Kick-off memo: four-wheel robot chassis for teaching

Schools and robot-contest teams need a bare four-wheel chassis that drives on the first day and takes their own controller, sensors and servo. We plan 2,000 a year. It is a cheap product: schools buy it by the class set.

Size and mass: at most 230 mm long, 225 mm wide and 75 mm high, to fit the classroom trays, and under 1 kg with its cells. It needs at least 10 mm of clearance everywhere underneath, for cables and mat edges.

Driving: it carries 0.5 kg on top, reaches 0.6 m/s on the flat, climbs a 10 degree ramp with that load, and turns on the spot with it on floors with friction up to 0.8. It works indoors and will run into walls and table legs at full speed. The battery must stay put when it does.

Power: 7.2 V nominal from standard rechargeable AA cells, which schools already stock. One charge lasts 1.5 hours at an average of 8 W. It charges in place from a 12 V adapter with a 5.5 x 2.1 mm plug and must be safe if left on overnight. Users need 1 A at 5 V for their electronics. One hand switch must stop the drive.

It must take:
- a standard servo, body 40 x 20 mm, screws on 48.5 x 10 mm, hanging 27 mm below its mounting face, near the front;
- an Arduino Uno on top;
- accessories with M3 screws, on top and at both ends.

A teacher must be able to change a failed drive motor with hand tools.

We are a small sheet-metal firm. The tooling budget covers two small moulds and no press dies, and assembly is by hand at a bench.

The designer's answer:

**What the wheels have to push**

I budget 932 g with cells, so 1.43 kg with the payload, or 3.5 N on each wheel. The ramp asks 1.43 x 9.81 x sin 10° = 2.4 N in all. Turning on the spot is harder, because the tyres must scrub sideways.

A steered axle cannot turn on the spot, so the two sides run at different speeds, with no steering parts at all. Driving only two of the four wheels would save two motors. The cheap plastic gearmotors I have in mind give about 0.03 N m each for good, which on a 33 mm wheel radius is 1.8 N from two. That does not climb the ramp, so all four wheels are driven.

With a wheelbase of 120 mm and a track of 175 mm, turning asks 0.8 x 3.5 N x 120/212 x 0.033 m = 0.052 N m at each wheel. I estimate that a motor gives 0.078 N m stalled alone at 1.5 A. With all four stalled at half charge the battery sags to 7.7 - 4 x 1.33 x 0.33 = 5.9 V, each motor draws 1.33 A, and 0.069 N m is left. With the cells at 6.6 V it is about 0.059, and 1 A on the 5 V rail takes another 0.003. A wheelbase of 143 mm would ask 0.058 N m, more than the 0.056 then left. The shorter one still leaves 11 mm between the two motors on a side.

That settles the wheel. The height limit would allow 75 mm, but turning would then need 0.059 N m, more than tired cells give beside that 1 A. A 60 mm wheel would put the screw heads under the box only 8 mm off the ground. I take 66 mm.

The 1:48 gearmotor runs free at 220 rpm, so 0.76 m/s. The 1:120 version would reach 0.30 m/s and miss the speed target.

**A box of six sheets**

Two flat plates on pillars would need a bracket for every motor. A single folded tub needs its corners closed, and a dented end means a new tub. I use a deck, a floor, two side plates and two bumpers, all screwed together. The box is 192 x 140 x 39 mm and centred on the axles. The side plates carry the motors directly, and their flanges take the sixteen screws that hold the box together.

The material is aluminium 5052-H32, 1.5 mm throughout. The floor weighs 152 x 140 x 1.5 mm x 2.68 g/cm³ = 86 g, and the six sheets about 300 g. In steel of that gauge the robot would weigh 1.65 kg. Even 0.8 mm steel gives 1.14 kg, and it is thinner than the 0.9 mm shank of a clinch nut. The payload hardly loads the deck: 5 N at mid-span, over the 55 mm of metal left between its openings, gives about 8 MPa on average. One gauge means one stock sheet.

At 2,000 a year without press dies, the sheets are laser-cut, bent, deburred and anodised. Holes that lie against a bend are drilled after bending. Steel clinch nuts and standoffs go in after anodising, since the bath would attack them.

Both bumpers are one part. One slope has a row of accessory holes, which faces up at the front and down at the rear. The lips are bent 1 degree open so that they slide over the side plates, and their screws draw them down.

The bumpers are as wide as the box, so they leave the tyres open to table legs. Even a stop within 5 mm could put 83 N on one wheel, and 50 N overload its shaft. So each bumper carries a guard, a channel folded from the same sheet, 205 mm wide, 18 mm high and 13 mm deep. Two screws hold it in clinch nuts, and its back lies 3 mm ahead of the tyres.

If the loaded robot stops from 0.76 m/s within 1 mm, the guard sees 1.43 kg x 290 m/s² = 415 N. On its end, 32.5 mm beyond the side plate, that gives 415 N x 32.5 mm / 116 mm³ = 116 MPa. Midway between the side plates it gives 415 N x 138 mm / 4 / 116 mm³ = 123 MPa. The sheet yields at about 190 MPa and bears both averages, but a springy stop peaks at twice its average force, so at up to 246 MPa, and bends the guard. A rubber strip along its edges that lengthens the stop to 2 mm would halve that; it is not in the model yet. With the 0.5 mm gap behind the bumper's face, the end gives way by about 1 mm, which keeps it off the tyres.

**Fitting battery, driver and servo into 36 mm**

The servo hangs from the deck to 25.5 mm above the ground, 10.5 mm above the floor sheet. A 14.3 mm cell does not go under it, but a circuit board does. The driver board's top face lies 4.4 mm below the servo, so nothing under the servo may stand more than 3 mm high.

That leaves 89 mm from the board to the rear bumper, and 98 mm between the rear motors' solder tabs. Six cells side by side need 90 mm, which is too long the one way and leaves 4 mm a side for leads the other, so I buy a two-layer holder, 58 x 45 x 28 mm. It stands between two posts, under a padded cover. The cover's screw heads end 1.6 mm below the deck.

If the robot stops from 0.76 m/s within 1 mm, it sees about 290 m/s², and the 0.18 kg battery pushes with 52 N. Should one post take all of that at mid-height, it sees 52 N x 15 mm / 5.4 mm³ = 144 MPa on average and 288 MPa at the peak. Cold-drawn steel bears that, so the post's grade must be confirmed. How the pressed joint in the floor bears it needs a test.

**Wheels on a plastic shaft**

The gearmotor's shaft has two flats. The rim is moulded in ABS, with crush ribs that grip the shaft, so no screw is needed and it pulls off by hand at an estimated 60 N. At 8,000 rims and 8,000 tyres a year, these two parts get the two moulds. The tyre is hollow natural rubber, stretched over ribs on the rim.

The wheel's 3.5 N acts 19.7 mm outboard of the case wall that carries the shaft, a moment of 69 N mm. About 56 N mm of it reaches the shaft's 3.6 mm waist inside the case, its weakest section: 56 N mm / 4.6 mm³ is about 12 MPa, and about twice that while the tyre scrubs sideways. A 50 N shove by hand would give about 170 MPa, more than acetal stands. This stays open: the motor needs a steel shaft, or the wheel a bearing of its own.

**Current, charging and leads**

Six NiMH cells of 2 Ah give 7.2 V and 14.4 Wh. Each motor has its own bridge, limited to 1.5 A. After about 4 s of stall it falls back to 0.6 A, so a blocked wheel does not burn its motor.

A resettable fuse sits on the holder. It holds 4.5 A at 20 °C and about 3.8 A at 40 °C. Four motors at 0.6 A and 1 A on the 5 V rail draw about 3.4 A.

The 6 A toggle is a changeover switch: one throw drives, the other joins the cells to the charging jack. With all four motors stalled and 1 A on the 5 V rail, the robot draws about 6 A for a few seconds, and slightly more on freshly charged cells. That could weld the toggle shut, so a 30 A transistor on the driver board carries it, and the toggle passes only the 10 mA that turn the transistor on.

The 5 V converter steps up as well as down. With the cells at 6 V, all four motors stalled and 1 A on the 5 V rail, 6 V - 5.3 A x 0.33 ohm - 0.4 V in a diode = 3.9 V reach it, and it works from 3 V. One that only steps down would let the rail sag with its input.

A regulator on the board charges the cells at 0.19 A, a tenth of their capacity per hour, and a timer ends the charge after 16 hours. From 12 V, less 0.5 V in a diode and 8.4 V in the charging cells, it has 3.1 V to work with. A 16.5 ohm resistor would be cheaper, but an unregulated adapter can give 16 V, so 0.43 A all night, and overheat the cells. At 16 V the regulator turns (16 - 0.5 - 7.2) V x 0.19 A = 1.6 W into heat, which the board's copper must spread.

Each motor's leads stay on their own side, more than 20 mm from the servo. The five deck leads run past the holder to one plug, so the deck lifts off whole.

**Putting it together and taking it apart**

1. Standoffs and the driver board go on the floor.
2. Each side plate gets its nuts and two motors, and is screwed to the floor.
3. Each bumper gets its nuts and its guard and slides on, and the motors are plugged in.
4. The loaded holder and its cover follow, then the wired deck.
5. The wheels go on last, because they cover the motor screws. Those heads clear the rim by 2.6 mm.

To change a motor, the teacher takes out the deck's four screws, lifts it off and unplugs that side's motors. Six more screws free the side plate with both motors. The wheel then pulls off, and two long screws release the motor.

**Against the brief**

- Size: met, 218 x 205 x 67 mm of the 230 x 225 x 75 mm allowed. The toggle is the highest point.
- Mass: 932 g budgeted with cells, against 1 kg. Some of it is estimated, so the first robot must be weighed.
- Clearance: 11.1 mm under the screw heads and 13.5 mm under the sheet, with the tyres unloaded. To be tested, as 1.1 mm of tyre squash would use up the margin.
- Payload: the deck bears it, at about 8 MPa on average against 190 MPa at yield. Creep of the plastic shafts is to be tested.
- Speed: 0.76 m/s unloaded; 0.6 m/s with the payload is to be tested.
- Ramp: 0.020 N m needed at each wheel against 0.03 lasting. To be tested, as the motor figures are estimates.
- Turning with payload: 0.052 N m against 0.059 to 0.069, for 4 to 6 s at a time. A 1 A load on the 5 V rail leaves 0.056 on tired cells, only 7% above the need. To be tested, as the motor torque is an estimate; if it falls short, the wheelbase must shrink. A floor with friction near 1 asks 0.065 N m, which tired cells do not give.
- Supply and running time: 7.2 V met; 14.4 Wh / 8 W = 1.8 h on paper, to be tested.
- Charging: a tenth of capacity per hour, held by the regulator from 12 to 16 V and ended by the timer. Leaving it on overnight is to be tested. A full charge takes longer than one night.
- 5 V supply: 1 A on paper, also with nearly empty cells and all four motors stalled, by the sum above. To be tested. The converter gives 2 A, but in a 40 °C room the fuse allows only about 1.5 A for good.
- Stop switch: met on paper, with about 6 A through a 30 A transistor and 10 mA through the toggle. It cuts the drive but does not brake. Cutting off four stalled motors this way is to be tested.
- Battery retention: to be tested.
- Collisions: missed on paper for table legs, at up to 246 MPa in a guard, until it has its rubber strip. Then both legs and walls are to be tested. The guards touch 16 mm ahead of the tyres and reach 2 mm past them on each side. A harder hit may bend a guard, which unscrews. A rail lower than 24 mm passes under the guard and can still meet the tyres, and a knock of 50 N on one wheel would overload its shaft, so the guard must reach lower or the shaft be stronger.
- Servo, Uno and M3 accessories: met, with an opening of 40.5 x 20.5 mm, 4.4 mm left under the servo, three deck holes for the Uno, and 3.2 mm holes in the deck and both bumpers.
- Motor change: met, with twelve screws, if the spare comes with its leads and plug fitted.
- Tooling: met, with two moulds and no press dies.
- Price: not costed. Parts and bench time must be priced before release.

The box is open through its slots, so dust gets in. There are no wheel encoders, so straight running depends on the user's controller.

**Changes and tests before release**

The first robots must turn with the payload on tired cells, run into walls and table legs at full speed, cut off four stalled motors and charge overnight. These tests hold up the release, and so do the changes to guard and shaft and the other tests named above.

design.py (build123d, millimetres) builds the pieces and their assembly, and ends with product, the parts list, where each made piece names the folder of its shop programs. Its other words: bodies: what moves as one, the first standing still; joins: how the copies of a body hold; joints: a tree, each at 0 in the pose drawn; holds_by: the pair that keeps a setting, or hand, or load; flexible: thin and springy; couples: gears, screws, belts and cables; rolls: how it runs on the floor; cables: drawn only; order: each copy with the way it comes from, and how far; show: about six seconds of the product at work; along: threaded on before the wire is fixed; in_place: wound, tied or threaded where it sits; carries: the load of its use; yearly: how many are made in a year; spec: the ratings, loads, sizes and flows of such a product; drives: what moves each axis; tools: tool points with their payload. Part 1 of 2:

FILE: design.py
"""AS-4WD skid-steer robot chassis: a box of six aluminium sheets on four driven wheels.

The front (servo end) is -x and the left side -y.
"""
import functools
import math

from build123d import *


# ---- Layout
TYRE_D, TYRE_W = 66, 26
WHEELBASE, TRACK = 120, 175
BOX_L, BOX_W, BOX_H = 192, 140, 39
SHEET, BEND_R = 1.5, 1.5
AXLE_Z = TYRE_D / 2
BOX_BOTTOM, BOX_TOP = AXLE_Z - BOX_H / 2, AXLE_Z + BOX_H / 2
FLOOR_TOP = BOX_BOTTOM + SHEET
M3, M3_CLEAR, SPARE_D = 3, 3.4, 3.2
PANEL_SCREW_X, BUMPER_SCREW_X, SCREW_Y = 52.5, 79, 64
M3_HEAD, BODY_SCREW_L, MOTOR_SCREW_L = (5.6, 2.4), 6, 25  # ISO 7045
M3_NUT, LOCK_RING = (5.5, 2.4), (5.2, 4)  # ISO 10511
CLINCH_BODY, CLINCH_SHANK = (6.3, 1.5), (4.2, 0.9)  # M3 self-clinching nut
STANDOFF_D, BOARD_STANDOFF_L, BATTERY_POST_L = 4.2, 6, 32  # M3 self-clinching standoffs, flush below and tapped through

# ---- Deck and floor
PANEL_L, CORNER_R = 152, 2
SERVO_X, SERVO_L, SERVO_W = -43.5, 40.5, 20.5  # takes a standard 40 x 20 servo, which hangs 27 deep
SERVO_PITCH, SERVO_HOLE_D = (48.5, 10), 4.5
SERVO_NOTCH_L, SERVO_NOTCH_W = 54, 1.5
LONG_SLOTS = [(-43.5, 25, 50, 5), (23.5, 33.5, 52, 5)]  # x, y to each side, length, width
CROSS_SLOTS = [(-8.5, 36, 6), (49, 31, 5)]  # x, length, width
TRIANGLE_APEX, TRIANGLE_BASE, TRIANGLE_HALF, TRIANGLE_R = 14.5, 34, 20.5, 6  # centres of its corners
DECK_PAIRS = [(-71, 41.5), (-66, 43), (-66, 55), (-54, 43), (-54, 55), (-10.5, 55), (58, 55), (1, 26.5), (56, 26.5)]
DECK_SINGLES = [(5.5, 42), (51.5, 42), (5.5, -48), (51.5, -48), (0, 41.5), (47.5, 48)]
CONTROLLER_HOLES = [(16, 24.5), (43.9, 24.5)]  # with the hole at (1, -26.5), the controller's seat: an Arduino Uno stands on the deck
SWITCH_AT, SWITCH_HOLE_D = (69, 20), 6.2
JACK_AT, JACK_HOLE_D = (69, -16), 8.2
FLOOR_PATTERN_X, FLOOR_PITCH = -26.5, (51, 46)  # carries the driver board
BATTERY_POSTS, FLOOR_SPARE = [(11, 18.5), (61.8, -24.6)], (11, -9.4)  # the battery stands between these two holes

# ---- Bumper
SEAM = 0.2  # set by the play of the screws in their holes
SLOPE_RUN, SLOPE_ANGLE = 11.5, 35
LIP_REACH = (BOX_L - PANEL_L) / 2 - SEAM  # from the face to the edge of a lip
FACE_HALF = BOX_H / 2 - SLOPE_RUN * math.tan(math.radians(SLOPE_ANGLE))
SLOPE_L = SLOPE_RUN / math.cos(math.radians(SLOPE_ANGLE))
LIP_HOLE_X, LIP_HOLES, LIP_PITCH = 80, 7, 18
SLOPE_HOLES, SLOPE_PITCH = 9, 15
GUARD_L, GUARD_H, GUARD_DEPTH, GUARD_PITCH = 205, 18, 13, 120  # a channel on each bumper's face, ahead of both tyres and across them
LIP_SPREAD = 1  # degrees: the lips are bent open, 0.7 wider than the side plates, until their screws draw them down
LEAD_IN = 0.3  # on the lips and on the ends of the flanges that they slide over

# ---- Side plate
SIDE_H, FLANGE_W, FLANGE_L = BOX_H - 2 * SHEET, 11, 167
SIDE_GAP = 0.5  # to the bumper's face and slopes
RELIEF_W, RELIEF_DEPTH = 1.5, 3.8  # bend relief
SHAFT_HOLE_D, BOSS_HOLE_D, SPARE_PITCH = 8, 4.5, 17
WINDOW_X, WINDOW_L, WINDOW_H = 31.5, 4, 6  # from the axle

# ---- TT gearmotor, mostly
# Z lies along its output shaft, and X points to its motor.
CASE_L, CASE_H, CASE_T, CASE_NOSE, CASE_R, CASE_WALL = 37, 22.3, 18.8, 11.2, 5, 1.3
CASE_END, CASE_SPLIT = CASE_L - CASE_NOSE, -1.3
NECK_END, NECK_T = 37, 17.2
TAB_L, TAB_W, TAB_HOLE_D = 5, 5, 2.6
BOSS_D, BOSS_H = 4, 1.3
MOUNT_X, MOUNT_PITCH, MOUNT_D, POST_D = 20.5, 17.5, 3.2, 4.6
LUG_L, LUG_W, LUG_H = 3, 4.6, 1.8
CASE_SCREW_X, CASE_SCREW_PITCH, CASE_SCREW_D, CASE_SCREW_L, CASE_SCREW_Z, CASE_SCREW_HEAD = 23.4, 11, 2, 10, -7.4, (3.5, 1.4)
SHAFT_D, SHAFT_FLATS, SHAFT_OUT, SHAFT_ROUND = 5.4, 3.7, 9, 2  # the standard two-flat TT shaft
SHAFT_WAIST, PIN_D, PIN_L, PLAY = 3.6, 2, 17.8, 0.1
MODULE, PRESSURE_ANGLE, BACKLASH, SHIFT = 0.5, 20, 0.08, 0.35
PINION, CROWN, CROWN_OUT, IDLER_IN, IDLER_OUT, THIRD_IN, THIRD_OUT, OUTPUT = 8, 24, 9, 36, 15, 30, 15, 30  # teeth, 1:48
PIN_X = MODULE * (THIRD_OUT + OUTPUT) / 2
GEAR_ROOM = CASE_T / 2 - CASE_WALL - PLAY
FIRST_MESH, SECOND_MESH, LAST_MESH = (-7.5, -4.6), (2.9, 5), (5.4, GEAR_ROOM)  # z from, to
CROWN_R, CROWN_DISC, CROWN_TOOTH = (5.7, 6.8), (-3.8, -2.8), (1, 0.2)
MOTOR_X, MOTOR_D, MOTOR_T, CAN_L, CAN_WALL, CAP_L, CAP_WALL = 26.8, 20, 15, 20, 0.5, 5, 0.7  # 130 size
MOTOR_NOSE_D, MOTOR_NOSE_L, CAP_BOSS_D, CAP_BOSS_L = 6, 1.6, 9.6, 2
ROTOR_D, ROTOR_SPAN, COMMUTATOR_D, MOTOR_SHAFT_D, PINION_SPAN = 12.6, (5, 15), 4, 2, (-10.2, -5.7)
POLES, WINDING, AIR_GAP = 3, (9.6, 2.5), 0.3
TERMINAL_Z, TERMINAL_PITCH, TERMINAL_W, TERMINAL_T, TERMINAL_OUT = 23.5, 11, 1.4, 0.3, 10.3
STRAP_T, STRAP_W, STRAP_EYE = 0.7, 7, (8, 10)
MOTOR_MID = BOX_W / 2 - SHEET - CASE_T / 2

# ---- Rim and tyre; Z points outboard
RIM_HALF, RIM_R, RIM_LIP_R, RIM_STEP_Z = 12.5, 25, 22.6, 7.5
RIB_R, RIB_Z, WELL_R, RIM_WALL = 26.3, (6.5, 7.8), 20.5, 1.7  # ribs that hold the beads
DRAFT, RIM_BLEND, LIP_STEP = 1, 0.6, 0.7
SPOKES, SPOKE_FACE, SPOKE_BACK, SPOKE_ROOT_W, SPOKE_TIP_W, SPOKE_BLEND = 5, 11, 2, 12.6, 4.8, 6.5
SPOKE_BEVEL_R, SPOKE_BEVEL, DIMPLE_R, DIMPLE_D = 19, 1.6, 13, 1
POCKET_R, POCKET_W, POCKET_DEPTH = (10, 20), (6.2, 3.2), 6.8  # spokes cored from behind
DISH_D, DISH_FLOOR_D, DISH_FLOOR = 17.6, 16, 3.8
CENTRE_D, CENTRE_TOP = 9.2, 8.5
STUDS, STUD_CIRCLE, STUD_D, STUD_TOP = 4, 15.6, 1.8, 6.5
HUB_D, HUB_CORE_D, HUB_PLAY, HUB_LEAD = 8, 3.4, 0.2, 0.3
CRUSH_D, CRUSH_PITCH, CRUSH_GRIP, CRUSH_LEAD = 0.8, 2.2, 0.08, 1.2  # six ribs grip the shaft, on and off with about 60 N
HUB_END = MOTOR_MID + CASE_T / 2 + SHAFT_ROUND - TRACK / 2
SOCKET_DEPTH = SHAFT_OUT - SHAFT_ROUND + 0.5
TREAD_DEPTH, CROWN_DROP, SHOULDER_Z, SIDEWALL_R = 0.8, 0.7, 10, (27.8, 29.4)
TYRE_WALL, BEAD_Z, BEAD_GRIP = 2.1, 10.4, 0.6
BLOCKS, BLOCK_L = 29, 5.7
TREAD_ROWS = [(1.1, 0.3, 3.8, 1), (4.9, 0.9, 7.5, -0.1), (8.6, -0.8, 12.3, -1.4)]  # z and stagger at both edges of a row
WHEELS = [("front left", -1, -1, 5), ("front right", -1, 1, 20), ("rear right", 1, 1, 40), ("rear left", 1, -1, -6)]  # end, side, turn

# ---- Toggle switch and charging jack: z = 0 is the top of the deck
SWITCH_BODY, SWITCH_BUSH_D, SWITCH_BUSH_TOP, SWITCH_PIN_PITCH = (8, 13, 10), 6, 4.5, 4.7
LEVER_PIVOT, LEVER_L, LEVER_THROW, LEVER_BALL_D, LEVER_D = 2.5, 10.5, 12, 4, (2.2, 2.8)
WASHER_D, WASHER_T, PANEL_NUT_T, SWITCH_NUT_AF, JACK_NUT_AF, FINE_PITCH = 10.6, 0.5, 2, 8, 10, 0.75
SWITCH_SEAT = -SHEET - PANEL_NUT_T  # a second nut lies under the deck
JACK_D, JACK_TOP, JACK_BODY, JACK_LUG_PITCH = 8, 2.8, (10, 12), 6  # for a 5.5 x 2.1 plug
JACK_NUT_TURN = 40
JACK_BORE, JACK_PIN_D, JACK_DEPTH, JACK_LINER_D, JACK_LIP = 5.7, 2, 9.5, 6.6, 0.25
SOLDER_LUG = (0.8, 2, 4)
LUG_ROOT = BOX_TOP + SWITCH_SEAT - SWITCH_BODY[2]  # the same on switch and jack

# ---- Two-layer holder for six AA cells, with its fuse
CELLS, CELL_D, CELL_L, CELL_PIP = 6, 14.3, 50.3, (5.1, 1.2)
HOLDER_L, HOLDER_W, HOLDER_H, HOLDER_WALL = 58, 45, 28, 1
CELL_PITCH, CRADLE_D, CRADLE_H, CRADLE_WEB = 15, 14.7, 6.5, 0.5  # takes the largest IEC R6 cell, 14.5 x 50.5
CELL_Z = (CRADLE_WEB + CELL_D) / 2
CONTACT_W, CONTACT_T, RIVET_D, RIVET_H, HOLDER_LUG_H, SPRING_PRESS = 8, 0.3, 3.5, 0.6, 6, 0.2
CONTACT_X = HOLDER_L / 2 - HOLDER_WALL
SPRING_L = 2 * (CONTACT_X - CONTACT_T) - RIVET_H - CELL_L + SPRING_PRESS
SPRING_D, SPRING_WIRE, SPRING_COILS, SPRING_TAPER = 7, 0.8, 3, 18
RIVET_SHANK, HOLDER_LUG_W, TAPE_T, CELL_PUSH = 2, 2.5, 0.5, 0.5
FUSE_BODY, FUSE_TAB = (13, 10.2, 0.8), (6, 6, 0.2)  # a strap PTC on the holder's end wall, soldered to its plus lug
WRAP_T, WRAP_LAP = 0.2, 2.5  # insulating tape over the plus lug, the fuse and the end of its lead
FUSE_X, FUSE_Y, FUSE_Z = HOLDER_L / 2 + TAPE_T, CELL_PITCH - HOLDER_LUG_H - FUSE_BODY[0] / 2, WRAP_LAP + (FUSE_BODY[1] - HOLDER_H) / 2  # the wrap ends at the wall's foot

# ---- Battery cover, which clamps the cells between two foam pads
HOLDER_X, HOLDER_Y = ((a + b) / 2 for a, b in zip(*BATTERY_POSTS))
COVER_Z = BOX_BOTTOM + BATTERY_POST_L
HOLDER_Z = (FLOOR_TOP + COVER_Z) / 2
PAD_T, PAD_L, PAD_W = 1, 44, 40  # each pad is squeezed to 0.7
COVER_L, EAR_W, COVER_TAB_W, COVER_TAB_H = 55, 9, 20, 8.5
COVER_REACH = HOLDER_L / 2 + PAD_T + SHEET  # to the outside of a tab

# U and V run along X and Y from the middle of the floor's pattern. Nothing under the servo is more than 3 high.
BOARD_L, BOARD_W, BOARD_T, BOARD_NOTCH, BOARD_HOLE_D = 64, 74, 1.6, (16.5, 24), 3.2
BOARD_HOLES = [(end * FLOOR_PITCH[0] / 2, side * FLOOR_PITCH[1] / 2) for end, side in ((-1, -1), (1, -1), (1, 1))]
BOARD_TOP = BOX_BOTTOM + BOARD_STANDOFF_L + BOARD_T
SOCKET_U, SOCKET_V = {-1: -7, 1: 8}, 33  # for the front and the rear motor, on each side
XH_PITCH, XH_HOLE_D, XH_BODY, XH_OFFSET, XH_MATED = 2.5, 1, (7.4, 5.8, 7), 0.5, 9.8  # JST XH
XH_ROOM, XH_PIN, XH_FLOOR, XH_KEY, PLUG_GRIP, PIN_TAIL = (5.8, 4.2), 0.64, 2, (2, 0.8), 0.04, 3.4
INLET_U, INLET_V, INLET_PINS, DECK_SOCKET_V, DECK_PINS = 22.5, -14.5, 2, 8.5, 5
VH_PITCH, VH_HOLE_D, VH_BODY, VH_OFFSET, VH_MATED = 3.96, 1.7, (6.8, 3.2), -1.4, 16.5  # JST VH
VH_PIN, VH_PIN_H, VH_KEY, VH_LATCH = 1.14, 10.9, (1.7, 9.4), (4, 2.5, 5.5)
HEADER_U, HEADER_PINS = 13, 8
PH_PITCH, PH_HOLE_D, PH_PIN, PH_BODY, PH_OFFSET, PH_WALL = 2, 0.75, 0.5, (17.9, 4.5, 6), -0.55, 0.5  # JST PH

# ---- Leads
MOTOR_WIRE, POWER_WIRE, PAIR_GAP = 1.3, 1.8, 1.4
HIGH_RUN, SIDE_RUN, LEAD_RISE, REAR_TURN, MOTOR_TIE_X = AXLE_Z + TERMINAL_PITCH / 2, 42.8, 4, -5, 0
POWER_RUN, FAN, BATTERY_TIE, MINUS_RUN, BATTERY_DROP = BOX_TOP - 8.5, 30, 12, -36.5, 18  # the leads leave both VH plugs at the angle FAN
DECK_RUN, DECK_LANE, DECK_LOW, DECK_DROP, DECK_TIES = 37, 2, 22, (25, 43, 55), (20, 49)  # five leads side by side, past the holder
WIRE_BEND, SLEEVE_L, LUG_SLEEVE, TIE_W, TIE_T, TIE_HEAD = 3.3, 3, (3, 2.2, 6.5), 2.5, 1, (4, 3.2)

ON_BASE = (Align.CENTER, Align.CENTER, Align.MIN)
ON_TOP = (Align.CENTER, Align.CENTER, Align.MAX)
SIDES = (-1, 1)
UP, DOWN = (0, 0, 1), (0, 0, -1)


def tan(degrees):
    return math.tan(math.radians(degrees))


def level(z):
    return Plane.XY.offset(z)


def row(count, pitch):
    return [(k - (count - 1) / 2) * pitch for k in range(count)]


class Rod(BasePartObject):
    """A cylinder along Z between two heights."""

    def __init__(self, diameter, start, end, mode=Mode.ADD):
        super().__init__(Solid.make_cylinder(diameter / 2, end - start, level(start)), mode=mode)


class TwoFlats(BaseSketchObject):
    """A circle with two flats, which face Y."""

    def __init__(self, diameter, across, mode=Mode.ADD):
        with BuildSketch() as outline:
            Circle(diameter / 2)
            Rectangle(diameter + 1, across, mode=Mode.INTERSECT)
        super().__init__(outline.sketch, mode=mode)


# ======== Sheet metal

DECK_HOLES = [(x, side * y) for x, y in DECK_PAIRS for side in SIDES] + DECK_SINGLES + CONTROLLER_HOLES
BOARD_POSTS = [(FLOOR_PATTERN_X + u, v) for u, v in BOARD_HOLES]
FLOOR_HOLES = [(FLOOR_PATTERN_X - FLOOR_PITCH[0] / 2, FLOOR_PITCH[1] / 2), FLOOR_SPARE]
COVER_HOLES = [(x - HOLDER_X, y - HOLDER_Y) for x, y in BATTERY_POSTS]
PANEL_SCREWS = [(end * PANEL_SCREW_X, side * SCREW_Y) for end in SIDES for side in SIDES]
BUMPER_SCREWS = [(end * BUMPER_SCREW_X, side * SCREW_Y) for end in SIDES for side in SIDES]
FLANGE_SCREWS = [end * x for end in SIDES for x in (PANEL_SCREW_X, BUMPER_SCREW_X)]


def make_deck():
    with BuildPart() as deck:
        with BuildSketch():
            RectangleRounded(PANEL_L, BOX_W, CORNER_R)
        extrude(amount=SHEET)
        with BuildSketch():
            with Locations((SERVO_X, 0)):
                Rectangle(SERVO_L, SERVO_W)
                Rectangle(SERVO_NOTCH_L, SERVO_NOTCH_W)
                with GridLocations(*SERVO_PITCH, 2, 2):
                    Circle(SERVO_HOLE_D / 2)
            for x, y, length, width in LONG_SLOTS:
                with Locations((x, -y), (x, y)):
                    SlotOverall(length, width)
            for x, length, width in CROSS_SLOTS:
                with Locations((x, 0)):
                    SlotOverall(length, width, rotation=90)
        extrude(amount=SHEET, mode=Mode.SUBTRACT)
        with BuildSketch():
            Polygon((TRIANGLE_APEX, 0), (TRIANGLE_BASE, -TRIANGLE_HALF), (TRIANGLE_BASE, TRIANGLE_HALF), align=None)
            offset(amount=TRIANGLE_R)
        extrude(amount=SHEET, mode=Mode.SUBTRACT)
        for places, diameter in ((DECK_HOLES, SPARE_D), (PANEL_SCREWS, M3_CLEAR), ([SWITCH_AT], SWITCH_HOLE_D), ([JACK_AT], JACK_HOLE_D)):
            with Locations(*places):
                Hole(diameter / 2)
    return deck.part


def make_floor():
    with BuildPart() as floor:
        with BuildSketch():
            RectangleRounded(PANEL_L, BOX_W, CORNER_R)
        extrude(amount=SHEET)
        # Five holes are opened for standoffs, whose bores leave them 3 across
        for places, diameter in ((FLOOR_HOLES, SPARE_D), (BOARD_POSTS + BATTERY_POSTS, STANDOFF_D), (PANEL_SCREWS, M3_CLEAR)):
            with Locations(*places):
                Hole(diameter / 2)
    return floor.part


def side_web():
    """The flat web of a side plate between its two bends, with the holes for two gearmotors."""
    inset = SHEET + SIDE_GAP
    end, ear, straight = BOX_L / 2 - inset, FLANGE_L / 2 + RELIEF_W, SIDE_H / 2 - SHEET - BEND_R
    end_half = FACE_HALF - inset * tan((90 - SLOPE_ANGLE) / 2)
    quarter = [(end, end_half), (ear, end_half + (end - ear) * tan(SLOPE_ANGLE)), (ear, SIDE_H / 2 - RELIEF_DEPTH),
               (FLANGE_L / 2, SIDE_H / 2 - RELIEF_DEPTH), (FLANGE_L / 2, straight)]
    half = quarter + [(-x, y) for x, y in reversed(quarter)]
    with BuildSketch() as web:
        Polygon(*half, *[(-x, -y) for x, y in half], align=None)
        with PolarLocations(WHEELBASE / 2, 2):
            Circle(SHAFT_HOLE_D / 2, mode=Mode.SUBTRACT)
            with GridLocations(0, SPARE_PITCH, 1, 2):
                Circle(SPARE_D / 2, mode=Mode.SUBTRACT)
            with Locations((-PIN_X, 0)):
                Circle(BOSS_HOLE_D / 2, mode=Mode.SUBTRACT)
            with Locations(*[(-MOUNT_X, y) for y in row(2, MOUNT_PITCH)]):
                Circle(M3_CLEAR / 2, mode=Mode.SUBTRACT)
            with Locations((-WINDOW_X, 0)):
                Rectangle(WINDOW_L, WINDOW_H, mode=Mode.SUBTRACT)
    return web.sketch


def make_side_plate():
    """A shallow channel, its outer face on z = 0; each flange has four holes for clinch nuts."""
    web, outer_r = side_web(), BEND_R + SHEET
    with BuildPart() as plate:
        extrude(web, SHEET)
        with BuildSketch(Plane.YZ):
            with Locations((0, FLANGE_W)):
                RectangleRounded(SIDE_H, 2 * FLANGE_W, outer_r)
                RectangleRounded(SIDE_H - 2 * SHEET, 2 * (FLANGE_W - SHEET), BEND_R, mode=Mode.SUBTRACT)
            Rectangle(SIDE_H, 2 * FLANGE_W, mode=Mode.INTERSECT)
            Rectangle(SIDE_H - 2 * outer_r, 2 * FLANGE_W, mode=Mode.SUBTRACT)
        extrude(amount=FLANGE_L / 2, both=True)
        with BuildSketch():
            for end in SIDES:
                for side in SIDES:
                    x, y = end * FLANGE_L / 2, side * SIDE_H / 2
                    Polygon((x, y), (x - end * LEAD_IN, y), (x, y - side * LEAD_IN), align=None)
        extrude(amount=FLANGE_W, mode=Mode.SUBTRACT)
        with BuildSketch(Plane.XZ):
            with Locations(*[(x, BOX_W / 2 - SCREW_Y) for x in FLANGE_SCREWS]):
                Circle(CLINCH_SHANK[0] / 2)
        extrude(amount=SIDE_H, both=True, mode=Mode.SUBTRACT)
    return plate.part


def bumper_line(depth):
    """Corners of the bumper's section, that deep under its outer skin."""
    half = [(FACE_HALF - depth * tan((90 - SLOPE_ANGLE) / 2), depth),
            (BOX_H / 2 - depth, SLOPE_RUN + depth * tan(SLOPE_ANGLE / 2)), (BOX_H / 2 - depth, LIP_REACH)]
    return [(-y, z) for y, z in reversed(half)] + half


def make_bumper():
    """Five faces, the upright one on z = 0; only the slope at +y has holes."""
    outer, inner = bumper_line(0), bumper_line(SHEET)
    slope = Plane((0, (FACE_HALF + BOX_H / 2) / 2, SLOPE_RUN / 2), x_dir=(1, 0, 0), z_dir=(0, 1, -tan(SLOPE_ANGLE)))
    with BuildPart() as bumper:
        with BuildSketch(Plane.YZ):
            with BuildLine():
                FilletPolyline(*outer, radius=BEND_R + SHEET)
                FilletPolyline(*inner, radius=BEND_R)
                Line(outer[0], inner[0])
                Line(outer[-1], inner[-1])
            make_face()
        extrude(amount=BOX_W / 2, both=True)
        fillet(bumper.edges().filter_by(Axis.Y).group_by(Axis.Z)[-1], CORNER_R)
        chamfer(bumper.edges().filter_by(Axis.X).group_by(Axis.Z)[-1].sort_by(Axis.Y)[1:3], LEAD_IN)
        with BuildSketch():
            with GridLocations(GUARD_PITCH, 0, 2, 1):
                Circle(CLINCH_SHANK[0] / 2)
        extrude(amount=SHEET, mode=Mode.SUBTRACT)
        with BuildSketch(slope):
            with GridLocations(SLOPE_PITCH, 0, SLOPE_HOLES, 1):
                Circle(SPARE_D / 2)
        extrude(amount=-SHEET, mode=Mode.SUBTRACT)
        with BuildSketch(Plane.XZ):
            with Locations(*[(x, BOX_L / 2 - LIP_HOLE_X) for x in row(LIP_HOLES, LIP_PITCH)]):
                Circle(SPARE_D / 2)
            with Locations(*[(side * SCREW_Y, BOX_L / 2 - BUMPER_SCREW_X) for side in SIDES]):
                Circle(M3_CLEAR / 2)
        extrude(amount=BOX_H, both=True, mode=Mode.SUBTRACT)
    return bumper.part


def make_guard():
    """A channel with its back on z = 0, against a bumper's face; its flanges point away from the box."""
    with BuildPart() as guard:
        with BuildSketch(Plane.YZ):
            with Locations((0, -GUARD_DEPTH)):
                RectangleRounded(GUARD_H, 2 * GUARD_DEPTH, BEND_R + SHEET)
                RectangleRounded(GUARD_H - 2 * SHEET, 2 * (GUARD_DEPTH - SHEET), BEND_R, mode=Mode.SUBTRACT)
            Rectangle(GUARD_H, GUARD_DEPTH, align=(Align.CENTER, Align.MAX), mode=Mode.INTERSECT)
        extrude(amount=GUARD_L / 2, both=True)
        fillet(guard.edges().filter_by(Axis.Y).group_by(Axis.Z)[0], CORNER_R)
        with BuildSketch():
            with GridLocations(GUARD_PITCH, 0, 2, 1):
                Circle(M3_CLEAR / 2)
        extrude(amount=-SHEET, mode=Mode.SUBTRACT)
    return guard.part


def cover_plate():
    """The flat of the battery cover between its two bends, with an ear for each post."""
    with BuildSketch() as plate:
        RectangleRounded(HOLDER_W, COVER_L, CORNER_R)
        Rectangle(COVER_TAB_W, 2 * (COVER_REACH - BEND_R - SHEET))
        with Locations(*[(x - math.copysign(EAR_W / 2, x), y) for x, y in COVER_HOLES]):
            SlotCenterToCenter(EAR_W, EAR_W)
        with Locations(*COVER_HOLES):
            Circle(M3_CLEAR / 2, mode=Mode.SUBTRACT)
    return plate.sketch


def make_battery_cover():
    """Its underside on z = 0; two tabs reach down over the holder's ends, and it fits either way round."""
    plate, outer_r = cover_plate(), BEND_R + SHEET
    with BuildPart() as cover:
        extrude(plate, SHEET)
        with BuildSketch(Plane.YZ):
            with Locations((0, SHEET - COVER_TAB_H)):
                RectangleRounded(2 * COVER_REACH, 2 * COVER_TAB_H, outer_r)
                RectangleRounded(2 * (COVER_REACH - SHEET), 2 * (COVER_TAB_H - SHEET), BEND_R, mode=Mode.SUBTRACT)
                Rectangle(2 * COVER_REACH, COVER_TAB_H, align=(Align.CENTER, Align.MIN), mode=Mode.INTERSECT)
        extrude(amount=COVER_TAB_W / 2, both=True)
    return cover.part


# ======== Wheel

def spoke_star():
    """Five tapered spokes, blended into each other at their roots."""
    with BuildSketch() as star:
        with PolarLocations(0, SPOKES):
            Polygon((0, -SPOKE_ROOT_W / 2), (RIM_R, -SPOKE_TIP_W / 2), (RIM_R, SPOKE_TIP_W / 2), (0, SPOKE_ROOT_W / 2), align=None)
        fillet([v for v in star.vertices() if math.hypot(v.X, v.Y) < WELL_R], SPOKE_BLEND)
    return star.sketch


def make_rim():
    """Drop-centre barrel, five hollow spokes, a dished centre and a hub with crush ribs for the TT shaft."""
    lip = RIM_LIP_R + (RIM_HALF - RIM_STEP_Z) * tan(DRAFT)
    bed = WELL_R + RIM_WALL
    half = [(WELL_R + 0.2, RIM_STEP_Z - 0.5), (RIM_LIP_R, RIM_STEP_Z), (lip, RIM_HALF), (RIM_R - LIP_STEP - 0.1, RIM_HALF),
            (RIM_R - LIP_STEP, RIM_HALF - LIP_STEP), (RIM_R, RIM_HALF - LIP_STEP), (RIM_R, RIB_Z[1]),
            (RIB_R, RIB_Z[1] - 0.1), (RIB_R, RIB_Z[0]), (bed, RIM_STEP_Z - RIM_WALL)]
    crush_ribs = [(side * (SHAFT_D - CRUSH_GRIP + CRUSH_D) / 2, 0) for side in SIDES]
    crush_ribs += [(x, side * (SHAFT_FLATS - CRUSH_GRIP + CRUSH_D) / 2) for side in SIDES for x in row(2, CRUSH_PITCH)]
    with BuildPart() as spokes:
        with BuildSketch(level(SPOKE_BACK)):
            add(spoke_star())
        extrude(amount=SPOKE_FACE - SPOKE_BACK, taper=DRAFT)
        with BuildSketch(Plane.XZ) as face:
            Polygon((0, SPOKE_BACK), (bed - 1, SPOKE_BACK), (bed - 1, RIM_STEP_Z - 1), (RIM_LIP_R + 1, RIM_STEP_Z - 0.5), (RIM_LIP_R + 1, SPOKE_FACE - SPOKE_BEVEL),
                    (SPOKE_BEVEL_R, SPOKE_FACE), (DISH_D / 2, SPOKE_FACE), (DISH_FLOOR_D / 2, DISH_FLOOR), (0, DISH_FLOOR), align=None)
            fillet([v for v in face.vertices() if 1 < v.X < DISH_D / 2 + 0.1], RIM_BLEND)
        revolve(axis=Axis.Z, mode=Mode.INTERSECT)
        with BuildSketch(level(SPOKE_BACK)) as pockets:
            (r0, r1), (w0, w1) = POCKET_R, POCKET_W
            with PolarLocations(0, SPOKES):
                Polygon((r0, -w0 / 2), (r1, -w1 / 2), (r1, w1 / 2), (r0, w0 / 2), align=None)
            fillet(pockets.vertices(), 0.8)
        extrude(amount=POCKET_DEPTH, taper=DRAFT, mode=Mode.SUBTRACT)
        fillet(spokes.edges().filter_by_position(Axis.Z, SPOKE_BACK + POCKET_DEPTH - 0.01, SPOKE_BACK + POCKET_DEPTH + 0.01), RIM_BLEND - 0.1)
        with Locations(level(SPOKE_FACE)), PolarLocations(DIMPLE_R, SPOKES):
            Cone(DIMPLE_D / 4, DIMPLE_D / 2, 0.3, align=ON_TOP, mode=Mode.SUBTRACT)
    with BuildPart() as rim:
        with BuildSketch(Plane.XZ) as barrel:
            Polygon(*[(r, -z) for r, z in half], *reversed(half), (WELL_R, SPOKE_BACK), align=None)
            fillet([v for v in barrel.vertices() if abs(v.Y) > RIB_Z[1] + 1 and v.X > lip + 0.1], LIP_STEP / 3)
            fillet([v for v in barrel.vertices() if v.X < lip + 0.1 and v.Y != SPOKE_BACK], RIM_BLEND)
        revolve(axis=Axis.Z)
        add(spokes.part)
        with BuildSketch(Plane.XZ) as hub:
            root, skirt = HUB_D / 2 + (SPOKE_BACK - HUB_END) * tan(DRAFT), CENTRE_D / 2 + 3 * RIM_BLEND
            Polygon((0, HUB_END), (HUB_D / 2, HUB_END), (root, SPOKE_BACK), (skirt, SPOKE_BACK), (skirt, DISH_FLOOR), (CENTRE_D / 2 + 0.2, DISH_FLOOR),
                    (CENTRE_D / 2, CENTRE_TOP), (0, CENTRE_TOP), align=None)
            fillet([v for v in hub.vertices() if v.Y > HUB_END + 1 and 1 < v.X < skirt - 0.1], RIM_BLEND)
        revolve(axis=Axis.Z)
        with Locations(level(DISH_FLOOR)), PolarLocations(STUD_CIRCLE / 2, STUDS, 45):
            Cone(STUD_D / 2 + 0.1, STUD_D / 2, STUD_TOP - DISH_FLOOR, align=ON_BASE)
        with BuildSketch(level(HUB_END)):
            TwoFlats(SHAFT_D + HUB_PLAY, SHAFT_FLATS + HUB_PLAY)
        extrude(amount=SOCKET_DEPTH, mode=Mode.SUBTRACT)
        chamfer(rim.faces().sort_by(Axis.Z)[0].inner_wires()[0].edges(), HUB_LEAD)
        with Locations(level(HUB_END + HUB_LEAD + CRUSH_LEAD)), Locations(*crush_ribs):
            Cone(CRUSH_D / 8, CRUSH_D / 2, CRUSH_LEAD, align=ON_TOP)
            Rod(CRUSH_D, 0, SOCKET_DEPTH - HUB_LEAD - CRUSH_LEAD)
        with Locations(level(HUB_END + SOCKET_DEPTH)):
            core_l = CENTRE_TOP - RIM_WALL - HUB_END - SOCKET_DEPTH
            Cone(HUB_CORE_D / 2, HUB_CORE_D / 2 - core_l * tan(DRAFT), core_l, align=ON_BASE, mode=Mode.SUBTRACT)
    return rim.part


def tyre_section(crown):
    """The hollow tyre's section for that radius at its middle; the beads grip the rim."""
    bead, half, inner = RIM_R - BEAD_GRIP, TYRE_W / 2, TYRE_D / 2 - TREAD_DEPTH - TYRE_WALL
    shoulder, hollow = (crown - CROWN_DROP, SHOULDER_Z), (inner - CROWN_DROP, SHOULDER_Z - 0.7)
    flank = crown - TYRE_D / 2 + TREAD_DEPTH + SIDEWALL_R[1]
    with BuildSketch() as section:
        with BuildLine() as outline:
            tread = TangentArc((crown, 0), shoulder, tangent=(0, 1))
            TangentArc(shoulder, (flank, half), tangent=tread % 1)
            Line((flank, half), (SIDEWALL_R[0], half))
            TangentArc((SIDEWALL_R[0], half), (RIM_R + 0.3, BEAD_Z), tangent=(-1, 0))
            Polyline((RIM_R + 0.3, BEAD_Z), (bead, BEAD_Z - 0.5), (bead, RIB_Z[1]), (RIB_R + 0.4, RIB_Z[1]), (SIDEWALL_R[0] + 0.2, half - TYRE_WALL - 0.4))
            lining = TangentArc((inner, 0), hollow, tangent=(0, 1))
            TangentArc(hollow, (SIDEWALL_R[0] + 0.2, half - TYRE_WALL - 0.4), tangent=lining % 1)
            Line((inner, 0), (crown, 0))
        make_face()
        mirror(about=Plane.XZ)
    return Plane.XZ * section.sketch


def make_tyre():
    """A hollow carcass with six rows of slanted tread blocks."""
    skin, carcass = tyre_section(TYRE_D / 2), tyre_section(TYRE_D / 2 - TREAD_DEPTH)
    with BuildPart() as blocks:
        with BuildSketch(Plane.YZ.offset(SIDEWALL_R[1])):
            with PolarLocations(0, 2):
                for z0, y0, z1, y1 in TREAD_ROWS:
                    Polygon((y0 - BLOCK_L / 2, z0), (y0 + BLOCK_L / 2, z0), (y1 + BLOCK_L / 2, z1), (y1 - BLOCK_L / 2, z1), align=None)
        extrude(amount=TYRE_D / 2 - SIDEWALL_R[1] + 1)
        revolve(Rot(0, 0, -30) * skin, Axis.Z, 60, mode=Mode.INTERSECT)
        Cylinder(TYRE_D / 2 - TREAD_DEPTH - TYRE_WALL + 0.2, TYRE_W, mode=Mode.SUBTRACT)
    with BuildPart() as tyre:
        revolve(carcass, Axis.Z)
        with PolarLocations(0, BLOCKS, 180 / BLOCKS):
            add(blocks.part)
    return tyre.part


# ======== Gearmotor, bought complete

MOTOR_FACE = Plane((MOTOR_X, 0, 0), x_dir=(0, 1, 0), z_dir=(1, 0, 0))  # the motor's own frame


@functools.cache
def gear_case():
    """Both halves of the gear case as one hollow body."""
    room = CASE_T / 2 - CASE_WALL
    with BuildPart() as case:
        with BuildSketch() as outline:
            with Locations((CASE_END - CASE_L / 2, 0)):
                Rectangle(CASE_L, CASE_H)
            fillet(outline.vertices().group_by(Axis.X)[0], CASE_R)
        extrude(amount=CASE_T / 2, both=True)
        with BuildSketch():
            add(outline.sketch)
            offset(amount=-CASE_WALL)
            with Locations(*[(MOUNT_X, y) for y in row(2, MOUNT_PITCH)], *[(CASE_SCREW_X, y) for y in row(2, CASE_SCREW_PITCH)]):
                Circle(POST_D / 2, mode=Mode.SUBTRACT)
        extrude(amount=room, both=True, mode=Mode.SUBTRACT)
        with BuildSketch(MOTOR_FACE.offset(CASE_END - MOTOR_X)):
            TwoFlats(CASE_H - 0.1, NECK_T)
        extrude(amount=NECK_END - CASE_END)
        with BuildSketch(MOTOR_FACE):
            TwoFlats(MOTOR_D + PLAY, MOTOR_T + PLAY)
        extrude(amount=CAN_L, mode=Mode.SUBTRACT)
        with Locations(MOTOR_FACE):
            Cylinder((MOTOR_NOSE_D + PLAY) / 2, 2 * MOTOR_NOSE_L, align=ON_TOP, mode=Mode.SUBTRACT)
        with Locations((-CASE_NOSE - TAB_L / 2, 0)):
            Box(TAB_L, TAB_W, -2 * CASE_SPLIT)
            Hole(TAB_HOLE_D / 2)
        with Locations(*[(WINDOW_X, 0, z) for z in row(2, NECK_T + LUG_H)]):
            Box(LUG_L, LUG_W, LUG_H)
        with Locations((PIN_X, 0)):
            Rod(BOSS_D, CASE_T / 2, CASE_T / 2 + BOSS_H)
            Cylinder(PIN_D / 2, PIN_L, mode=Mode.SUBTRACT)
        Hole((SHAFT_D + PLAY) / 2)
        with Locations(*[(MOUNT_X, y) for y in row(2, MOUNT_PITCH)]):
            Hole(MOUNT_D / 2)
        with Locations(*[(CASE_SCREW_X, y) for y in row(2, CASE_SCREW_PITCH)]):
            Rod(CASE_SCREW_HEAD[0] + 0.3, -CASE_T / 2, CASE_SCREW_Z, mode=Mode.SUBTRACT)
            Rod(CASE_SCREW_D + 0.2, CASE_SCREW_Z, CASE_SPLIT, mode=Mode.SUBTRACT)
            Rod(CASE_SCREW_D, CASE_SPLIT, CASE_SCREW_Z + CASE_SCREW_L + 2, mode=Mode.SUBTRACT)
    return case.part


def make_gear_case(keep=Keep.TOP):
    whole = gear_case()
    with BuildPart() as half:
        add(whole)
        split(bisect_by=level(CASE_SPLIT), keep=keep)
    return half.part


def make_gear_case_lid():
    return make_gear_case(Keep.BOTTOM)


def spur(teeth, start, end, shift=0.0, turn=0.0):
    """Involute teeth between two heights; turn is in pitches, from a tooth on +X."""
    pitch, angle = MODULE * teeth / 2, math.radians(PRESSURE_ANGLE)
    base, root, tip = pitch * math.cos(angle), pitch - MODULE * (1.25 - shift), pitch + MODULE * (0.9 + shift)
    thick = MODULE * (math.pi / 2 + 2 * shift * math.tan(angle)) - BACKLASH

    def flank(r, side):
        roll = math.acos(min(base / r, 1))
        half = thick / (2 * pitch) + math.tan(angle) - angle - math.tan(roll) + roll
        return r * math.cos(half), side * r * math.sin(half)

    with BuildSketch() as tooth:
        with BuildLine():
            for side in SIDES:
                ThreePointArc(flank(root - 0.05, side), flank((pitch + tip - 0.3) / 2, side), flank(tip, side))
            for r in (root - 0.05, tip):
                Line(flank(r, -1), flank(r, 1))
        make_face()
    with BuildPart() as wheel:
        with BuildSketch(level(start)):
            Circle(root)
            with PolarLocations(0, teeth, turn * 360 / teeth):
                add(tooth.sketch)
        extrude(amount=end - start)
    return wheel.part


def make_crown_gear():
    (root, tip), tip_z = CROWN_TOOTH, MODULE * (0.4 - PINION / 2)
    with BuildPart() as gear:
        add(spur(CROWN_OUT, -GEAR_ROOM, CROWN_DISC[0], SHIFT))
        Rod(2 * CROWN_R[1] + PLAY, *CROWN_DISC)
        Rod(2 * PIN_D, CROWN_DISC[1], -PLAY / 2)
        with BuildSketch(Plane.YZ.offset(CROWN_R[0]), mode=Mode.PRIVATE) as tooth:
            Polygon((-root / 2, CROWN_DISC[1]), (root / 2, CROWN_DISC[1]), (tip / 2, tip_z), (-tip / 2, tip_z), align=None)
        one = extrude(tooth.sketch, CROWN_R[1] - CROWN_R[0], mode=Mode.PRIVATE)
        with PolarLocations(0, CROWN, 180 / CROWN):
            add(one)
        Hole((PIN_D + PLAY) / 2)
    return gear.part


def make_idler_gear():
    with BuildPart() as gear:
        add(spur(IDLER_IN, *FIRST_MESH, -SHIFT))
        Rod(SHAFT_D, -GEAR_ROOM, SECOND_MESH[0])
        add(spur(IDLER_OUT, SECOND_MESH[0] - PLAY, LAST_MESH[0] - PLAY))
        Hole((SHAFT_WAIST + PLAY) / 2)
    return gear.part


def make_third_gear():
    with BuildPart() as gear:
        Rod(2 * PIN_D, PLAY / 2, SECOND_MESH[0])
        add(spur(THIRD_IN, *SECOND_MESH, turn=0.5))
        add(spur(THIRD_OUT, SECOND_MESH[1], GEAR_ROOM))
        Hole((PIN_D + PLAY) / 2)
    return gear.part


def make_gear_pin():
    with BuildPart() as pin:
        Cylinder(PIN_D / 2, PIN_L)
    return pin.part


def make_output_shaft():
    """The double-ended shaft with its gear; the idler runs on its waist."""
    shoulder = CASE_T / 2 + SHAFT_ROUND
    with BuildPart() as shaft:
        with BuildSketch():
            TwoFlats(SHAFT_D, SHAFT_FLATS)
        extrude(amount=CASE_T / 2 + SHAFT_OUT, both=True)
        chamfer(shaft.edges().group_by(Axis.Z)[0] + shaft.edges().group_by(Axis.Z)[-1], 0.3)
        Cylinder(SHAFT_D / 2, 2 * shoulder)
        Rod(SHAFT_D + 1, -GEAR_ROOM - PLAY, LAST_MESH[0], mode=Mode.SUBTRACT)
        Cylinder(SHAFT_WAIST / 2, CASE_T)
        add(spur(OUTPUT, *LAST_MESH))
    return shaft.part


def make_motor_can():
    """The steel can with its two magnets and its front bearing."""
    with BuildPart() as can:
        with BuildSketch():
            TwoFlats(MOTOR_D, MOTOR_T)
        extrude(amount=CAN_L)
        with BuildSketch(level(CAN_WALL)):
            TwoFlats(MOTOR_D - 2 * CAN_WALL, MOTOR_T - 2 * CAN_WALL)
        extrude(amount=CAN_L, mode=Mode.SUBTRACT)
        with BuildSketch(level(ROTOR_SPAN[0] - 1)):
            TwoFlats(MOTOR_D - CAN_WALL, MOTOR_T - 4)
            Circle(ROTOR_D / 2 + AIR_GAP, mode=Mode.SUBTRACT)
        extrude(amount=ROTOR_SPAN[1] - ROTOR_SPAN[0] + 2)
        Rod(MOTOR_NOSE_D, -MOTOR_NOSE_L, 0)
        Hole((MOTOR_SHAFT_D + PLAY / 2) / 2)
    return can.part


def make_motor_terminal():
    """A solder tab that runs on inside the end cap as a leaf brush."""
    x, bend = TERMINAL_PITCH / 2, COMMUTATOR_D / 2
    with BuildPart() as terminal:
        with BuildSketch(level(-TERMINAL_W / 2)):
            Polygon((x - TERMINAL_T / 2, -TERMINAL_OUT), (x + TERMINAL_T / 2, -TERMINAL_OUT), (x + TERMINAL_T / 2, -4), (bend + TERMINAL_T, -1),
                    (bend + TERMINAL_T, 2), (bend, 2), (bend, -1.1), (x - TERMINAL_T / 2, -4.1), align=None)
        extrude(amount=TERMINAL_W)
    return terminal.part


def make_motor_end_cap():
    with BuildPart() as cap:
        with BuildSketch(level(CAN_L)):
            TwoFlats(MOTOR_D, MOTOR_T)
        extrude(amount=CAP_L)
        fillet(cap.edges().group_by(Axis.Z)[-1], 0.6)
        with BuildSketch(level(CAN_L)):
            TwoFlats(MOTOR_D - 3, MOTOR_T - 3)
        extrude(amount=CAP_L - CAP_WALL, mode=Mode.SUBTRACT)
        Rod(CAP_BOSS_D, CAN_L + CAP_L, CAN_L + CAP_L + CAP_BOSS_L)
        Hole((MOTOR_SHAFT_D + PLAY / 2) / 2)
        with Locations(*[(x, -MOTOR_T / 2, TERMINAL_Z) for x in row(2, TERMINAL_PITCH)]):
            Box(TERMINAL_T, 4, TERMINAL_W, mode=Mode.SUBTRACT)
    return cap.part


def make_motor_rotor():
    """Shaft, three wound poles, commutator and pinion."""
    with BuildPart() as rotor:
        Rod(ROTOR_D, *ROTOR_SPAN)
        Rod(WINDING[0], ROTOR_SPAN[0] - WINDING[1], ROTOR_SPAN[1] + WINDING[1])
        with PolarLocations(ROTOR_D / 2, POLES):
            Box(ROTOR_D / 2, 1.6, 2 * CAN_L, mode=Mode.SUBTRACT)
        Rod(2 * MOTOR_SHAFT_D, CAN_WALL + PLAY, ROTOR_SPAN[0])
        Rod(COMMUTATOR_D, ROTOR_SPAN[1], CAN_L + CAP_L - CAP_WALL - PLAY)
        Rod(MOTOR_SHAFT_D, PINION_SPAN[0], CAN_L + CAP_L + CAP_BOSS_L + 0.5)
        add(spur(PINION, *PINION_SPAN, SHIFT / 2))
    return rotor.part


def make_motor_strap():
    """The clear strap round the end cap, hooked on both lugs of the case."""
    back, front = MOTOR_X + CAN_L + CAP_L, WINDOW_X - STRAP_EYE[0] / 2
    with BuildPart() as strap:
        with BuildSketch(Plane.XZ) as loop:
            with Locations((front, 0)):
                Rectangle(back + STRAP_T - front, NECK_T + 2 * STRAP_T, align=(Align.MIN, Align.CENTER))
                fillet(loop.vertices().group_by(Axis.X)[-1], 2 * STRAP_T)
                Rectangle(back - front, NECK_T, align=(Align.MIN, Align.CENTER), mode=Mode.SUBTRACT)
        extrude(amount=STRAP_W / 2, both=True)
        with Locations(*[(WINDOW_X, 0, z) for z in row(2, NECK_T + STRAP_T)]):
            Box(*STRAP_EYE, STRAP_T)
            Box(LUG_L, LUG_W + PLAY, STRAP_T, mode=Mode.SUBTRACT)
        with BuildSketch(Plane.YZ.offset(back)):
            Circle(CAP_BOSS_D / 2 + 2)
        extrude(amount=STRAP_T)
        with BuildSketch(Plane.YZ.offset(back)):
            Circle((CAP_BOSS_D + PLAY) / 2)
        extrude(amount=STRAP_T, mode=Mode.SUBTRACT)
    return strap.part

# ======== Fasteners

def pan_screw(diameter, length, head_d, head_h):
    """ISO 7045 pan head with a cross recess."""
    with BuildPart() as screw:
        with BuildSketch(Plane.XZ):
            with BuildLine():
                tip = 0.12 * diameter
                Polyline((0, head_h), (0, -length), (diameter / 2 - tip, -length), (diameter / 2, tip - length), (diameter / 2, 0), (head_d / 2, 0), (head_d / 2, 0.4 * head_h))
                TangentArc((head_d / 2, 0.4 * head_h), (0.3 * head_d, head_h), tangent=(0, 1))
                Line((0.3 * head_d, head_h), (0, head_h))
            make_face()
        revolve(axis=Axis.Z)
        with BuildSketch(Plane.XZ, Plane.YZ):
            Polygon((-0.1 * head_d, 0.3 * head_h), (0.1 * head_d, 0.3 * head_h), (0.28 * head_d, head_h), (-0.28 * head_d, head_h), align=None)
        extrude(amount=0.06 * head_d, both=True, mode=Mode.SUBTRACT)
    return screw.part


def hex_nut(thread, across, height):
    with BuildPart() as nut:
        with BuildSketch():
            RegularPolygon(across / 2, 6, major_radius=False)
        extrude(amount=height)
        with BuildSketch(Plane.XZ):
            Polygon((thread / 2, 0), (across / 2, 0), (across / 2 + height / 2 / tan(30), height / 2), (across / 2, height), (thread / 2, height), align=None)
        revolve(axis=Axis.Z, mode=Mode.INTERSECT)
    return nut.part


def make_body_screw():
    return pan_screw(M3, BODY_SCREW_L, *M3_HEAD)


def make_motor_screw():
    return pan_screw(M3, MOTOR_SCREW_L, *M3_HEAD)


def make_gear_case_screw():
    return pan_screw(CASE_SCREW_D, CASE_SCREW_L, *CASE_SCREW_HEAD)


def make_motor_nut():
    """A nut with a nylon ring, which holds when the gear case creeps under it."""
    hexagon = hex_nut(M3, *M3_NUT)
    with BuildPart() as nut:
        add(hexagon)
        Rod(LOCK_RING[0], M3_NUT[1], LOCK_RING[1])
        chamfer(nut.edges().sort_by(Axis.Z)[-1], 0.4)
        Hole(M3 / 2)
    return nut.part


def make_clinch_nut():
    with BuildPart() as nut:
        Rod(CLINCH_BODY[0], 0, CLINCH_BODY[1])
        Rod(CLINCH_SHANK[0], -CLINCH_SHANK[1], 0)
        Hole(M3 / 2)
    return nut.part


def standoff(length):
    with BuildPart() as post:
        Rod(STANDOFF_D, 0, length)
        Hole(M3 / 2)
    return post.part


def make_board_standoff():
    return standoff(BOARD_STANDOFF_L)


def make_battery_post():
    return standoff(BATTERY_POST_L)


# ======== Switch and jack

def make_toggle_switch():
    with BuildPart() as switch:
        with Locations(level(SWITCH_SEAT)):
            Box(*SWITCH_BODY, align=ON_TOP)
        fillet(switch.edges().filter_by(Axis.Z), 0.6)
        Rod(SWITCH_BUSH_D, SWITCH_SEAT, SWITCH_BUSH_TOP)
        chamfer(switch.edges().sort_by(Axis.Z)[-1], 0.3)
        with Locations(level(LEVER_PIVOT)):
            Sphere((LEVER_BALL_D + PLAY) / 2, mode=Mode.SUBTRACT)
            Cone(1.5, 1.7, SWITCH_BUSH_TOP - LEVER_PIVOT, align=ON_BASE, mode=Mode.SUBTRACT)
        with Locations(*[(0, y, SWITCH_SEAT - SWITCH_BODY[2]) for y in row(3, SWITCH_PIN_PITCH)]):
            Box(*SOLDER_LUG, align=ON_TOP)
    return switch.part


def make_switch_lever():
    with BuildPart() as lever:
        Sphere(LEVER_BALL_D / 2)
        Cone(LEVER_D[0] / 2, LEVER_D[1] / 2, LEVER_L, align=ON_BASE)
        with Locations(level(LEVER_L)):
            Sphere(LEVER_D[1] / 2 + 0.1)
    return lever.part


def make_switch_washer():
    with BuildPart() as washer:
        Cylinder(WASHER_D / 2, WASHER_T, align=ON_BASE)
        Hole(SWITCH_HOLE_D / 2)
    return washer.part


def make_switch_nut():
    return hex_nut(SWITCH_BUSH_D, SWITCH_NUT_AF, PANEL_NUT_T)


def make_charging_jack():
    bottom = -SHEET - JACK_BODY[1]
    with BuildPart() as jack:
        Rod(JACK_BODY[0], bottom, -SHEET)
        Rod(JACK_D, -SHEET, JACK_TOP)
        chamfer(jack.edges().sort_by(Axis.Z)[-1], 0.3)
        Rod(JACK_LINER_D, JACK_TOP - JACK_DEPTH, JACK_TOP - JACK_LIP, mode=Mode.SUBTRACT)
        Rod(JACK_LINER_D - 2 * JACK_LIP, JACK_TOP - JACK_LIP, JACK_TOP, mode=Mode.SUBTRACT)
        Rod(JACK_PIN_D, bottom, JACK_TOP - 2)
        with Locations(level(JACK_TOP - 2)):
            Sphere(JACK_PIN_D / 2)
        with Locations(*[(0, y, bottom) for y in row(2, JACK_LUG_PITCH)]):
            Box(*SOLDER_LUG, align=ON_TOP)
    return jack.part


def make_jack_insulator():
    with BuildPart() as insulator:
        Rod(JACK_LINER_D, JACK_TOP - JACK_DEPTH, JACK_TOP - JACK_LIP)
        Rod(JACK_BORE, JACK_TOP - JACK_DEPTH + 0.5, JACK_TOP, mode=Mode.SUBTRACT)
        Hole(JACK_PIN_D / 2)
    return insulator.part


def make_jack_nut():
    return hex_nut(JACK_D, JACK_NUT_AF, PANEL_NUT_T)


# ======== Battery

def make_battery_holder():
    """Three cradles above and three below a web between two end walls; the cells lie along X."""
    with BuildPart() as holder:
        with BuildSketch(Plane.YZ):
            RectangleRounded(HOLDER_W, HOLDER_H, CORNER_R)
        extrude(amount=HOLDER_L / 2, both=True)
        with BuildSketch(Plane.YZ):
            Rectangle(HOLDER_W, HOLDER_H)
            Rectangle(HOLDER_W, CRADLE_H, mode=Mode.SUBTRACT)
            with GridLocations(CELL_PITCH, CRADLE_WEB + CRADLE_D, CELLS // 2, 2):
                Circle(CRADLE_D / 2)
        extrude(amount=CONTACT_X, both=True, mode=Mode.SUBTRACT)
        with Locations((CONTACT_T / 2 - CONTACT_X, -CELL_PITCH)):
            Box(CONTACT_T, CONTACT_W, HOLDER_H, mode=Mode.SUBTRACT)
        with BuildSketch(Plane.YZ.offset(CONTACT_X)):
            with Locations(*[(CELL_PITCH, side * CELL_Z) for side in SIDES]):
                Circle(RIVET_SHANK / 2)
        extrude(amount=HOLDER_WALL, mode=Mode.SUBTRACT)
    return holder.part


def make_holder_link():
    with BuildPart() as link:
        with BuildSketch():
            SlotCenterToCenter(CELL_PITCH, CONTACT_W)
        extrude(amount=CONTACT_T)
        with GridLocations(CELL_PITCH, 0, 2, 1):
            Cylinder(RIVET_D / 2, CONTACT_T + RIVET_H, align=ON_BASE)
    return link.part


def make_holder_terminal():
    """A contact, riveted through the end wall to a solder lug."""
    with BuildPart() as terminal:
        Rod(CONTACT_W, 0, CONTACT_T)
        Rod(RIVET_D, 0, CONTACT_T + RIVET_H)
        Rod(RIVET_SHANK, -HOLDER_WALL, 0)
        with BuildSketch(level(-HOLDER_WALL)):
            Circle(RIVET_D / 2)
            Rectangle(HOLDER_LUG_H, HOLDER_LUG_W, align=(Align.MIN, Align.CENTER))
        extrude(amount=-TAPE_T)
    return terminal.part


def make_cell_spring():
    """A conical coil, 7 long when free; it presses with 9 N and has 0.012 ohm."""
    # Drawn as the cell presses it, and a little into the cell
    height = SPRING_L - SPRING_WIRE
    with BuildPart() as spring:
        with BuildLine():
            coil = Helix(height / SPRING_COILS, height, SPRING_D / 2, (0, 0, SPRING_WIRE / 2), cone_angle=-SPRING_TAPER)
        with BuildSketch(Plane(coil @ 0, x_dir=(coil % 0).cross(Vector(0, 0, 1)), z_dir=coil % 0)):
            RegularPolygon(SPRING_WIRE / 2, 8)
        sweep(is_frenet=True)
    return spring.part


def make_cell():
    with BuildPart() as cell:
        Cylinder(CELL_D / 2, CELL_L - CELL_PIP[1], align=ON_BASE)
        chamfer(cell.edges().filter_by(GeomType.CIRCLE), 0.45)
        Cylinder(CELL_PIP[0] / 2, CELL_L, align=ON_BASE)
    return cell.part


def make_floor_pad():
    # Both pads are drawn at their free thickness, into the cells
    with BuildPart() as pad:
        Box(PAD_W, PAD_L, PAD_T, align=ON_BASE)
    return pad.part


def make_cover_pad():
    """It lines the cover and both its tabs."""
    reach, drop = COVER_REACH - SHEET, COVER_TAB_H - SHEET
    with BuildPart() as pad:
        Box(PAD_W, PAD_L, PAD_T, align=ON_TOP)
        with BuildSketch(Plane.YZ):
            with Locations((0, -drop)):
                RectangleRounded(2 * reach, 2 * drop, BEND_R)
                RectangleRounded(2 * (reach - PAD_T), 2 * (drop - PAD_T), BEND_R - PAD_T, mode=Mode.SUBTRACT)
                Rectangle(2 * reach, drop, align=(Align.CENTER, Align.MIN), mode=Mode.INTERSECT)
        extrude(amount=COVER_TAB_W / 2, both=True)
    return pad.part


def make_battery_fuse():
    """One strap leaves each face of the body."""
    with BuildPart() as fuse:
        Box(*FUSE_BODY, align=ON_BASE)
        reach = (FUSE_BODY[0] + FUSE_TAB[0]) / 2
        with Locations((-reach, 0, 0), (reach, 0, FUSE_BODY[2] - FUSE_TAB[2])):
            Box(*FUSE_TAB, align=ON_BASE)
    return fuse.part


def make_fuse_tape():
    with BuildPart() as tape:
        Box(*FUSE_BODY[:2], TAPE_T, align=ON_TOP)
    return tape.part


def make_fuse_wrap():
    """Tape over all that is bare on the plus side; the lead leaves through its raised end."""
    start, end = -FUSE_BODY[0] / 2 - HOLDER_LUG_H - RIVET_D / 2, FUSE_BODY[0] / 2 + FUSE_TAB[0]
    along = (Align.MIN, Align.CENTER, Align.MIN)
    with BuildPart() as wrap:
        with Locations((start - WRAP_LAP, 0, -TAPE_T)):
            Box(end - start + 2 * WRAP_LAP, FUSE_BODY[1] + 2 * WRAP_LAP, WRAP_T, align=along)
        for t, mode in ((WRAP_T, Mode.ADD), (0, Mode.SUBTRACT)):
            with Locations((start - t, 0, -TAPE_T)):
                Box(end + WRAP_LAP - start + t, FUSE_BODY[1] + 2 * t, TAPE_T + FUSE_BODY[2] + t, align=along, mode=mode)
            with Locations((FUSE_BODY[0] / 2 - t, 0, FUSE_BODY[2])):
                Box(FUSE_TAB[0] + WRAP_LAP + t, POWER_WIRE + PLAY + 2 * t, POWER_WIRE + PLAY + t, align=along, mode=mode)
    return wrap.part


# ======== Driver board and leads

def make_driver_board():
    """It stands on three holes of the floor's pattern, and is cut back from the fourth."""
    with BuildPart() as board:
        with BuildSketch() as outline:
            Rectangle(BOARD_L, BOARD_W)
            with Locations((-BOARD_L / 2, BOARD_W / 2)):
                Rectangle(*BOARD_NOTCH, align=(Align.MIN, Align.MAX), mode=Mode.SUBTRACT)
            fillet(outline.vertices(), CORNER_R)
        extrude(amount=BOARD_T)
        with Locations(*BOARD_HOLES):
            Hole(BOARD_HOLE_D / 2)
        with Locations(*[(u + du, side * SOCKET_V) for u in SOCKET_U.values() for du in row(2, XH_PITCH) for side in SIDES]):
            Hole(XH_HOLE_D / 2)
        with Locations(*[(INLET_U, v + dv) for v, pins in ((INLET_V, INLET_PINS), (DECK_SOCKET_V, DECK_PINS)) for dv in row(pins, VH_PITCH)]):
            Hole(VH_HOLE_D / 2)
        with Locations(*[(HEADER_U, v) for v in row(HEADER_PINS, PH_PITCH)]):
            Hole(PH_HOLE_D / 2)
    return board.part
